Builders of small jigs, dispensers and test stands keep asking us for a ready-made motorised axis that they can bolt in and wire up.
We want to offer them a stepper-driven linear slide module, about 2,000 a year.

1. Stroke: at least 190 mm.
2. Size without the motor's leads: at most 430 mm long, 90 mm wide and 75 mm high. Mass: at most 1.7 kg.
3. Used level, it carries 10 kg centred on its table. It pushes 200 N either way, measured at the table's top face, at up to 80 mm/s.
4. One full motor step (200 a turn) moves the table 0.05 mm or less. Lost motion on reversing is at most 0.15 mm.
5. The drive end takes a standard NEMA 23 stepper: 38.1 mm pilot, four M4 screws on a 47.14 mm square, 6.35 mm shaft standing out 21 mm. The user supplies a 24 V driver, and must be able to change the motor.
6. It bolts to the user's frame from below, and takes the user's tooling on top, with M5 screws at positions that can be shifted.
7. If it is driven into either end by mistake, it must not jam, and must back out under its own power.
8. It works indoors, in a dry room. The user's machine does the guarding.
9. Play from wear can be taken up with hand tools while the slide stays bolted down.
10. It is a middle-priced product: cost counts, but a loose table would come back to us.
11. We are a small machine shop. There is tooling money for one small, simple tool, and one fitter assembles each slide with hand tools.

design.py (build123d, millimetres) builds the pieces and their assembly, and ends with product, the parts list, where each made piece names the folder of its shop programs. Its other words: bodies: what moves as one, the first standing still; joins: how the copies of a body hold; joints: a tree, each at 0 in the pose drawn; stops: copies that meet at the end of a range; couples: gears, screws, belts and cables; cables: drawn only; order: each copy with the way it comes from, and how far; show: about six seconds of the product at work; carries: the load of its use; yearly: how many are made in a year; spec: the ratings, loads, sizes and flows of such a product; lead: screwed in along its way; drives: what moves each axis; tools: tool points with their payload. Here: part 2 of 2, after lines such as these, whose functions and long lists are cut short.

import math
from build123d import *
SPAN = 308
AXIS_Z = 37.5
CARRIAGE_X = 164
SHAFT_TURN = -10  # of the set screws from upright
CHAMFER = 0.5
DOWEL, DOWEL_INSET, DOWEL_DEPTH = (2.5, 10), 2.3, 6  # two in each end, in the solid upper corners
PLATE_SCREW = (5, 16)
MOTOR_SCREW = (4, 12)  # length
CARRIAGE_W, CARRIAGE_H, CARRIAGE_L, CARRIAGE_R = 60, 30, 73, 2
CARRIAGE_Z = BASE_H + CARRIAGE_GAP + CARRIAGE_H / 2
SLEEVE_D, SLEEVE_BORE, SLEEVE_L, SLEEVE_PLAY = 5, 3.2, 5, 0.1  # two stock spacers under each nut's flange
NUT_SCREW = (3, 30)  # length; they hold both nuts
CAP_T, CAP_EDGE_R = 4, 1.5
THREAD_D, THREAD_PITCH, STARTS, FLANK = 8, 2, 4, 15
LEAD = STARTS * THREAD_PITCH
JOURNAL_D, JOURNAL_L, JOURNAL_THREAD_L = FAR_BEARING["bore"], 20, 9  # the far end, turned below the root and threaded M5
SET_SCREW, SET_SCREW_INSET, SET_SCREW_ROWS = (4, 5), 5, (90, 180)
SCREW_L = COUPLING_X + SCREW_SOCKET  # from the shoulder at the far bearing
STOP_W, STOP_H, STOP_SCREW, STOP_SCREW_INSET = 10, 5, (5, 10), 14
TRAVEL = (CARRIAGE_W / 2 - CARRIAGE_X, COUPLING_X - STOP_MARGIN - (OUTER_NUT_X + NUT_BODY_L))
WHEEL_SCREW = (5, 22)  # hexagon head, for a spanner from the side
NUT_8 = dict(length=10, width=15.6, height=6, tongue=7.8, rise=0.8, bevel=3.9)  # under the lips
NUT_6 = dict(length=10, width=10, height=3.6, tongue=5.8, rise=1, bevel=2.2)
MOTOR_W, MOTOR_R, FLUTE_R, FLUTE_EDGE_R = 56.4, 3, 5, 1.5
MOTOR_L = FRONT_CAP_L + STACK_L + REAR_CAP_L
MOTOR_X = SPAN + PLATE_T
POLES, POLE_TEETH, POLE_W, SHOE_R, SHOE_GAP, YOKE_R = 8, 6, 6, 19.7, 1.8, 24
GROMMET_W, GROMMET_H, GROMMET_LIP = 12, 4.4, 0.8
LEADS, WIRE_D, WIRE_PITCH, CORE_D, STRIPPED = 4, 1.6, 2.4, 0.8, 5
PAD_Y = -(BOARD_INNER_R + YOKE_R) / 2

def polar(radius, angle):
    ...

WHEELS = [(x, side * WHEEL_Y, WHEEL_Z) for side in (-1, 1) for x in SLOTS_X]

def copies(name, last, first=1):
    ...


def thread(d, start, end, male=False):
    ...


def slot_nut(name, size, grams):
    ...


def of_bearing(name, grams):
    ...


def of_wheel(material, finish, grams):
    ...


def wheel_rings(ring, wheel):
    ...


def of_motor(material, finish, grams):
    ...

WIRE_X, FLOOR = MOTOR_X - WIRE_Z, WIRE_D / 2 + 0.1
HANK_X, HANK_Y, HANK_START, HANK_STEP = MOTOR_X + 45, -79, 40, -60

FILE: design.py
HANK = [(12, 9), (10, 10.5), (8, 10.5), (8, 10), (8, 9), (8, 7.5), (9, 5.5), (10, 6), (10.5, 6), (11, 5.5), (12, 4), (13, 2), (14, FLOOR), (14, FLOOR), (13, FLOOR)]  # radius, height
BUNDLE = [(WIRE_X + 2, -20, FLOOR), (WIRE_X + 6, -30, FLOOR), (WIRE_X + 6, -42, FLOOR), (WIRE_X + 5.5, -56, 3),
          *[tuple(Vector(HANK_X, HANK_Y, z) + polar(r, HANK_START + k * HANK_STEP)) for k, (r, z) in enumerate(HANK)]]
TAILS = {  # from the hank's middle, and above the floor
    "red": [(-9, -12.5, 0), (-20, -13, 0), (-35, -8, 0), (-43.5, 4, 0), (-44, 14, 0), (-40, 20, 0)],
    "green": [(-9, -14.3, 1), (-19, -16, 2), (-33, -14, 2), (-47, -4, 0), (-52, 8, 0), (-51, 15, 0)],
    "yellow": [(-9, -16, 0), (-19, -18.5, 0), (-32, -15, 0), (-44, -1, 0), (-46.5, 6, 0), (-47, 11, 0)],
    "blue": [(-9, -18, 0), (-25, -22, 0), (-45, -19.5, 0), (-56, -16.5, 0), (-62, -12, 0), (-64, -6, 0)],
}


def lead(number, colour):
    """The insulated wire and its bare end. The leads lie two below and two above, in the order of their pads."""
    place = number - (LEADS - 1) / 2
    y, mouth = place * WIRE_PITCH, AXIS_Z - MOTOR_W / 2 - GROMMET_LIP
    way = [(WIRE_X, y, AXIS_Z + PAD_Y), (WIRE_X, y, mouth), (WIRE_X + place * WIRE_D, y - mouth, FLOOR + CHAMFER)]
    for before, here, after in zip([(WIRE_X, 0, FLOOR), *BUNDLE], BUNDLE, [*BUNDLE[1:], (HANK_X - 9, HANK_Y - 15, FLOOR)]):
        left = Vector(0, 0, 1).cross(Vector(after) - Vector(before)).normalized()
        way.append(tuple(Vector(here) + (left * place * 0.6 + Vector(0, 0, number % 2 * 0.9)) * WIRE_D))
    way += [(HANK_X + x, HANK_Y + y, FLOOR + z) for x, y, z in TAILS[colour]]
    legs = [(Vector(b) - Vector(a)).normalized() for a, b in zip(way[2:], way[3:])]
    headings = [DOWN, DOWN, list(legs[0]), *[list((a + b).normalized()) for a, b in zip(legs, legs[1:])], list(legs[-1])]
    through = [["frame", list(at), heading] for at, heading in zip(way, headings)]
    tip = list(Vector(way[-1]) + Vector(*headings[-1]) * STRIPPED)
    return [{"d": WIRE_D, "finish": f"{colour} plastic", "through": through},
            {"d": CORE_D, "finish": "tin", "through": [through[-1], ["frame", tip, headings[-1]]]}]


MOTOR_FIXED = ["Motor front cap-1", "Motor stator-1", "Motor rear cap-1", *copies("Motor insulator", 2), *copies("Motor coil", POLES), "Motor board-1", "Motor grommet-1",
               *copies("Motor tie screw", 4), *copies("Motor bearing outer ring", 2), "Motor wave washer-1"]
MOTOR_TURNING = ["Motor shaft-1", *copies("Motor rotor half", 2), "Motor magnet-1", *copies("Motor spacer", 2), *copies("Motor bearing inner ring", 2)]
THRUST, PAYLOAD_KG = 200, 10
TABLE_TOP = [CARRIAGE_X, 0, CARRIAGE_Z + CARRIAGE_H / 2]
WHEEL_NUMBERS = range(1, len(WHEELS) + 1)
X, Y, Z = [1, 0, 0], [0, 1, 0], [0, 0, 1]
BACK_X, BACK_Y, DOWN = [-1, 0, 0], [0, -1, 0], [0, 0, -1]
SET_SCREW_WAYS = [[0, *polar(1, row - SHAFT_TURN)] for row in SET_SCREW_ROWS]

product = {
    "name": "Stepper linear slide DG57T",
    "yearly": 2000,
    "pieces": {
        "Base": {"folder": "base", "material": "aluminium 6063-T6", "finish": "anodised aluminium"},
        "Far plate": {"folder": "far_plate", "material": "aluminium 6061-T6", "finish": "#1e1e22 anodised"},
        "Motor plate": {"folder": "motor_plate", "material": "aluminium 6061-T6", "finish": "#1e1e22 anodised"},
        "Carriage": {"folder": "carriage", "material": "aluminium 6063-T6", "finish": "anodised aluminium"},
        "Carriage cap": {"folder": "carriage_cap", "material": "ABS", "finish": "black plastic"},
        "Coupling": {"folder": "coupling", "material": "aluminium 6061-T6", "finish": "aluminium"},
        "Wheel spacer": {"folder": "wheel_spacer", "material": "aluminium 6061-T6", "finish": "aluminium"},
        "Wheel eccentric": {"folder": "wheel_eccentric", "material": "brass C360", "finish": "brass"},
        "End stop": {"folder": "end_stop", "material": "aluminium 6063-T6", "finish": "aluminium"},
        "Lead screw": {"bought": f"rolled lead screw Tr8x8 (P2), {SCREW_L + JOURNAL_L} long, with a 5 mm journal threaded M5 and two flats", "material": "stainless steel 304", "finish": "stainless steel", "grams": 89,
                       "threads": [thread(JOURNAL_D, (0, 0, JOURNAL_THREAD_L - JOURNAL_L), (0, 0, -JOURNAL_L), male=True)]},
        "Lead nut": {"bought": "brass lead screw nut Tr8x8 (P2), 15 long, trimmed flange 22 x 10.5", "material": "brass C360", "finish": "brass", "grams": 8.5},
        "Outer nut": {"bought": "brass lead screw nut Tr8x8 (P2), 15 long, round flange 22 with two curved slots", "material": "brass C360", "finish": "brass", "grams": 10},
        "Nut sleeve": {"bought": f"round spacer sleeve {SLEEVE_D} x {SLEEVE_BORE} x {SLEEVE_L}", "material": "brass C360", "finish": "nickel", "grams": 0.5},
        "Far bearing outer ring": of_bearing("ball bearing 635-2Z, 5 x 19 x 6", 6.3),
        "Far bearing inner ring": of_bearing("ball bearing 635-2Z, 5 x 19 x 6", 2.1),
        "Thrust housing washer": of_bearing("thrust ball bearing F5-12M, 5 x 12 x 4", 0.8),
        "Thrust shaft washer": of_bearing("thrust ball bearing F5-12M, 5 x 12 x 4", 1.2),
        "Lock nut": {"bought": f"ISO7040 M{JOURNAL_D}", "finish": "zinc steel"},
        "Wheel tyre": of_wheel("acetal (POM)", "black plastic", 2.5),
        "Wheel bearing outer ring": of_wheel("bearing steel 100Cr6", "steel", 1.6),
        "Wheel bearing inner ring": of_wheel("bearing steel 100Cr6", "steel", 0.8),
        "Wheel shim": of_wheel("steel", "steel", 0.2),
        "Dowel": {"bought": "ISO2338 %gx%d" % DOWEL, "finish": "steel"},
        "Stop screw": {"bought": "ISO7380 M%dx%d" % STOP_SCREW, "finish": "blackened steel"},
        "Plate screw": {"bought": "ISO7380 M%dx%d" % PLATE_SCREW, "finish": "blackened steel"},
        "Motor screw": {"bought": "ISO4762 M%dx%d" % MOTOR_SCREW, "finish": "blackened steel"},
        "Nut screw": {"bought": "ISO4762 M%dx%d" % NUT_SCREW, "finish": "blackened steel"},
        "Wheel screw": {"bought": "ISO4017 M%dx%d" % WHEEL_SCREW, "finish": "blackened steel"},
        "Set screw": {"bought": "ISO4026 M%dx%d" % SET_SCREW, "finish": "blackened steel"},
        "Slot nut": slot_nut("slot nut M5 for series 30 profile, slot 8", NUT_8, 6),
        "Base nut": slot_nut("slot nut M5 for series 20 profile, slot 6", NUT_6, 2.2),
        "Motor front cap": of_motor("aluminium A380", "aluminium", 44),
        "Motor stator": of_motor("electrical steel M400-50A", "#26262a paint", 285),
        "Motor rear cap": of_motor("aluminium A380", "aluminium", 58),
        "Motor insulator": of_motor("PA6-GF30", "white plastic", 3),
        "Motor coil": of_motor("copper", "copper", 8),
        "Motor board": of_motor("FR4", "green plastic", 1),
        "Motor grommet": of_motor("rubber", "black rubber", 0.3),
        "Motor tie screw": of_motor("steel", "zinc steel", 2.7),
        "Motor bearing outer ring": of_motor("bearing steel 100Cr6", "steel", 8),
        "Motor bearing inner ring": of_motor("bearing steel 100Cr6", "steel", 4),
        "Motor wave washer": of_motor("spring steel", "blackened steel", 0.3),
        "Motor shaft": of_motor("stainless steel 303", "stainless steel", 23),
        "Motor rotor half": of_motor("electrical steel M400-50A", "steel", 81),
        "Motor magnet": of_motor("neodymium", "nickel steel", 13),
        "Motor spacer": of_motor("PA6-GF30", "white plastic", 0.2),
    },
    "bodies": {
        "frame": ["Base-1"],
        "screw": ["Lead screw-1", "Coupling-1", *copies("Set screw", 4), "Far bearing inner ring-1", "Thrust shaft washer-1", "Lock nut-1", *MOTOR_TURNING],
        "carriage": ["Carriage-1", *copies("Carriage cap", 2), "Lead nut-1", "Outer nut-1", *copies("Nut sleeve", 4), *copies("Nut screw", 2), *copies("Slot nut", 8),
                     *copies("Wheel spacer", 2), *copies("Wheel eccentric", 2), *copies("Wheel bearing inner ring", 8), *copies("Wheel shim", 4), *copies("Wheel screw", 4)],
        **{f"wheel {k}": [f"Wheel tyre-{k}", *wheel_rings("outer", k)] for k in WHEEL_NUMBERS},
    },
    # The set screws, nut screws and wheel screws go in with medium thread locker, which is not listed as a join
    "joins": [
        ["Far bearing outer ring-1", "Far plate-1", "press"],
        *[[cap, "Carriage-1", "press"] for cap in copies("Carriage cap", 2)],
        *[[dowel, "Base-1", "press"] for dowel in copies("Dowel", 4)],
        *[[nut, "Carriage-1", "rests"] for nut in copies("Slot nut", 8, 5)],
        *[[nut, "Base-1", "rests"] for nut in copies("Base nut", 4)],
    ],
    "joints": [
        {"name": "slide", "type": "slide", "on": "frame", "moves": "carriage", "at": [CARRIAGE_X, 0, AXIS_Z], "axis": X, "range": list(TRAVEL)},
        {"name": "screw", "type": "hinge", "on": "frame", "moves": "screw", "at": [MOTOR_X, 0, AXIS_Z], "axis": X},
        *[{"name": f"wheel {k}", "type": "hinge", "on": "carriage", "moves": f"wheel {k}", "at": list(at), "axis": Z} for k, at in zip(WHEEL_NUMBERS, WHEELS)],
    ],
    # There are no buffers or switches: the controller keeps short of both ends. If the carriage meets one, the motor stalls;
    # neither stop turns and the screw doesn't lock itself, so the motor can back out.
    "stops": [
        {"joint": "slide", "at": TRAVEL[0], "between": ["Carriage-1", "Far plate-1"]},
        {"joint": "slide", "at": TRAVEL[1], "between": ["Carriage-1", "End stop-1"]},
    ],
    "couples": [
        {"follows": "screw", "drive": "slide", "ratio": -360 / LEAD, "starts": STARTS, "between": ["Lead screw-1", "Lead nut-1"]},
        *[{"follows": f"wheel {k}", "drive": "slide", "friction": True, "between": [f"Wheel tyre-{k}", "Base-1"]} for k in WHEEL_NUMBERS],
    ],
    # Greased (friction 0.15, lead angle 20 degrees) and on ball bearings, the screw is 65% efficient: 200 N take 0.39 N m, and 0.5 with drag, the nuts' squeeze and
    # acceleration, of the 0.6 N m that the motor pulls at 600 rpm (80 mm/s) on 24 V. At a crawl it pulls 0.8 N m, and stalls at 400 N.
    # The far plate's two bearings take the thrust, and the rotor floats. The screw doesn't lock itself, so an upright load may sink without power.
    # Screw and carriage are open: the machine that the slide is bolted into must guard them.
    "drives": [{"joint": "slide", "by": ["Motor stator-1", "Motor rotor half-1"], "rated": THRUST, "peak": 400, "speed": 80, "brake": False}],
    "tools": [{"on": "Carriage-1", "at": TABLE_TOP, "payload_kg": PAYLOAD_KG}],
    "carries": [{"on": ["Carriage-1"], "newtons": 10 * PAYLOAD_KG}],
    # Supply: 24 V DC, 4 A, fused, feeds the user's bipolar chopper driver, set to 3 A a phase; the stop button cuts this supply. Both stand in the user's cabinet.
    # Motor: driver A+ and A- by the red and green leads, B+ and B- by the yellow and blue ones (22 AWG), to the four pads of the motor's board.
    # The slide has no brake, encoder, switch or fan, and no cable moves.
    "cables": [cable for number, colour in enumerate(TAILS) for cable in lead(number, colour)],
    "order": [
        {"put": ["Base-1"]},
        {"put": copies("Base nut", 2), "from": BACK_X, "travel": 60},
        {"put": copies("Base nut", 5, 3), "from": X, "travel": 60},
        {"put": copies("Dowel", 2), "from": BACK_X, "travel": 15},
        {"put": copies("Dowel", 4, 3), "from": X, "travel": 15},
        {"group": "carriage", "steps": [
            {"put": ["Carriage-1"]},
            # The nut screws stay finger-tight until the motor is on, so that both nuts can shift on their sleeves.
            {"put": copies("Nut sleeve", 2), "from": X, "travel": 15},
            {"put": ["Lead nut-1"], "from": X, "travel": 25},
            {"put": copies("Nut sleeve", 4, 3), "from": X, "travel": 15},
            {"put": ["Outer nut-1"], "from": X, "travel": 25},
            {"put": copies("Nut screw", 2), "from": X, "travel": 45},
            {"put": copies("Slot nut", 2), "from": BACK_Y, "travel": 20},
            {"put": [*copies("Slot nut", 4, 3), "Slot nut-6", "Slot nut-8"], "from": Y, "travel": 30},
            {"put": ["Slot nut-5", "Slot nut-7"], "from": Y, "travel": 20},
            {"put": [*copies("Wheel spacer", 2), *copies("Wheel eccentric", 2)], "from": DOWN, "travel": 15},
            *[{"put": [f"Wheel tyre-{k}", *wheel_rings("outer", k), *wheel_rings("inner", k), f"Wheel shim-{k}"], "from": DOWN, "travel": 15} for k in WHEEL_NUMBERS],
            {"put": copies("Wheel screw", 4), "from": DOWN, "travel": 30},
            {"put": ["Carriage cap-1"], "from": BACK_Y, "travel": 15},
            {"put": ["Carriage cap-2"], "from": Y, "travel": 15},
        ]},
        # The carriage rolls on with its eccentrics open. Each is then turned, with its screw's head held, until the wheel just grips;
        # both hexagons take a thin spanner from the rear, also when the slide is bolted down.
        {"put": ["@carriage"], "from": X, "travel": SPAN - CARRIAGE_X + CARRIAGE_W},
        {"group": "far end", "steps": [
            {"put": ["Far plate-1"]},
            {"put": ["Far bearing outer ring-1", "Far bearing inner ring-1"], "from": X, "travel": 15},
        ]},
        {"put": ["@far end"], "from": BACK_X, "travel": 20},
        {"put": copies("Plate screw", 2), "from": BACK_X, "travel": 30},
        {"put": ["Motor plate-1"], "from": X, "travel": 20},
        {"put": copies("Plate screw", 4, 3), "from": X, "travel": 30},
        {"put": ["End stop-1"], "from": Z, "travel": 50},
        {"put": ["Stop screw-1"], "from": Z, "travel": 50},
        {"put": ["Lead screw-1"], "from": X, "travel": MOTOR_X + JOURNAL_L + LEAD, "lead": LEAD, "at": [0, 0, AXIS_Z]},
        {"put": ["Coupling-1"], "from": X, "travel": 45},
        *[{"put": [f"Set screw-{k}"], "from": way, "travel": 12} for k, way in zip((1, 2), SET_SCREW_WAYS)],
        # The lock nut is run up until the screw has no end float and still turns freely.
        {"put": ["Thrust housing washer-1", "Thrust shaft washer-1"], "from": BACK_X, "travel": 20},
        {"put": ["Lock nut-1"], "from": BACK_X, "travel": 15},
        # The last set screws are tightened with the motor's flange a feeler's thickness (ROTOR_FLOAT) off its plate;
        # the motor's screws then draw it home, which lifts the rotor off its front stop.
        {"put": MOTOR_FIXED + MOTOR_TURNING, "from": X, "travel": 35},
        *[{"put": [f"Set screw-{k}"], "from": way, "travel": 12} for k, way in zip((3, 4), SET_SCREW_WAYS)],
        {"put": copies("Motor screw", 4), "from": X, "travel": 70},
        # Last, the carriage is run to the end stop, where the lead screw centres its nut, and backed off until a ball-end driver
        # passes beside the motor plate; there the outer nut is turned until the play is gone, and the nut screws are tightened.
    ],
    "show": [
        {"move": {"slide": TRAVEL[1] - 3}, "seconds": 1.2, "steady": True},
        {"move": {"slide": TRAVEL[0] + 3}, "seconds": 3, "steady": True},
        {"move": {"slide": 0}, "seconds": 1.8, "steady": True},
    ],
    "spec": {"grams": 1500, "size": [JOURNAL_L + MOTOR_X + MOTOR_L, CARRIAGE_L + 2 * CAP_T, AXIS_Z + MOTOR_W / 2], "volts": 24, "mates": [["Motor plate-1", "NEMA 23"]],
             "loads": [{"on": "Carriage-1", "newtons": THRUST, "way": way, "at": TABLE_TOP} for way in (X, BACK_X)]},
}
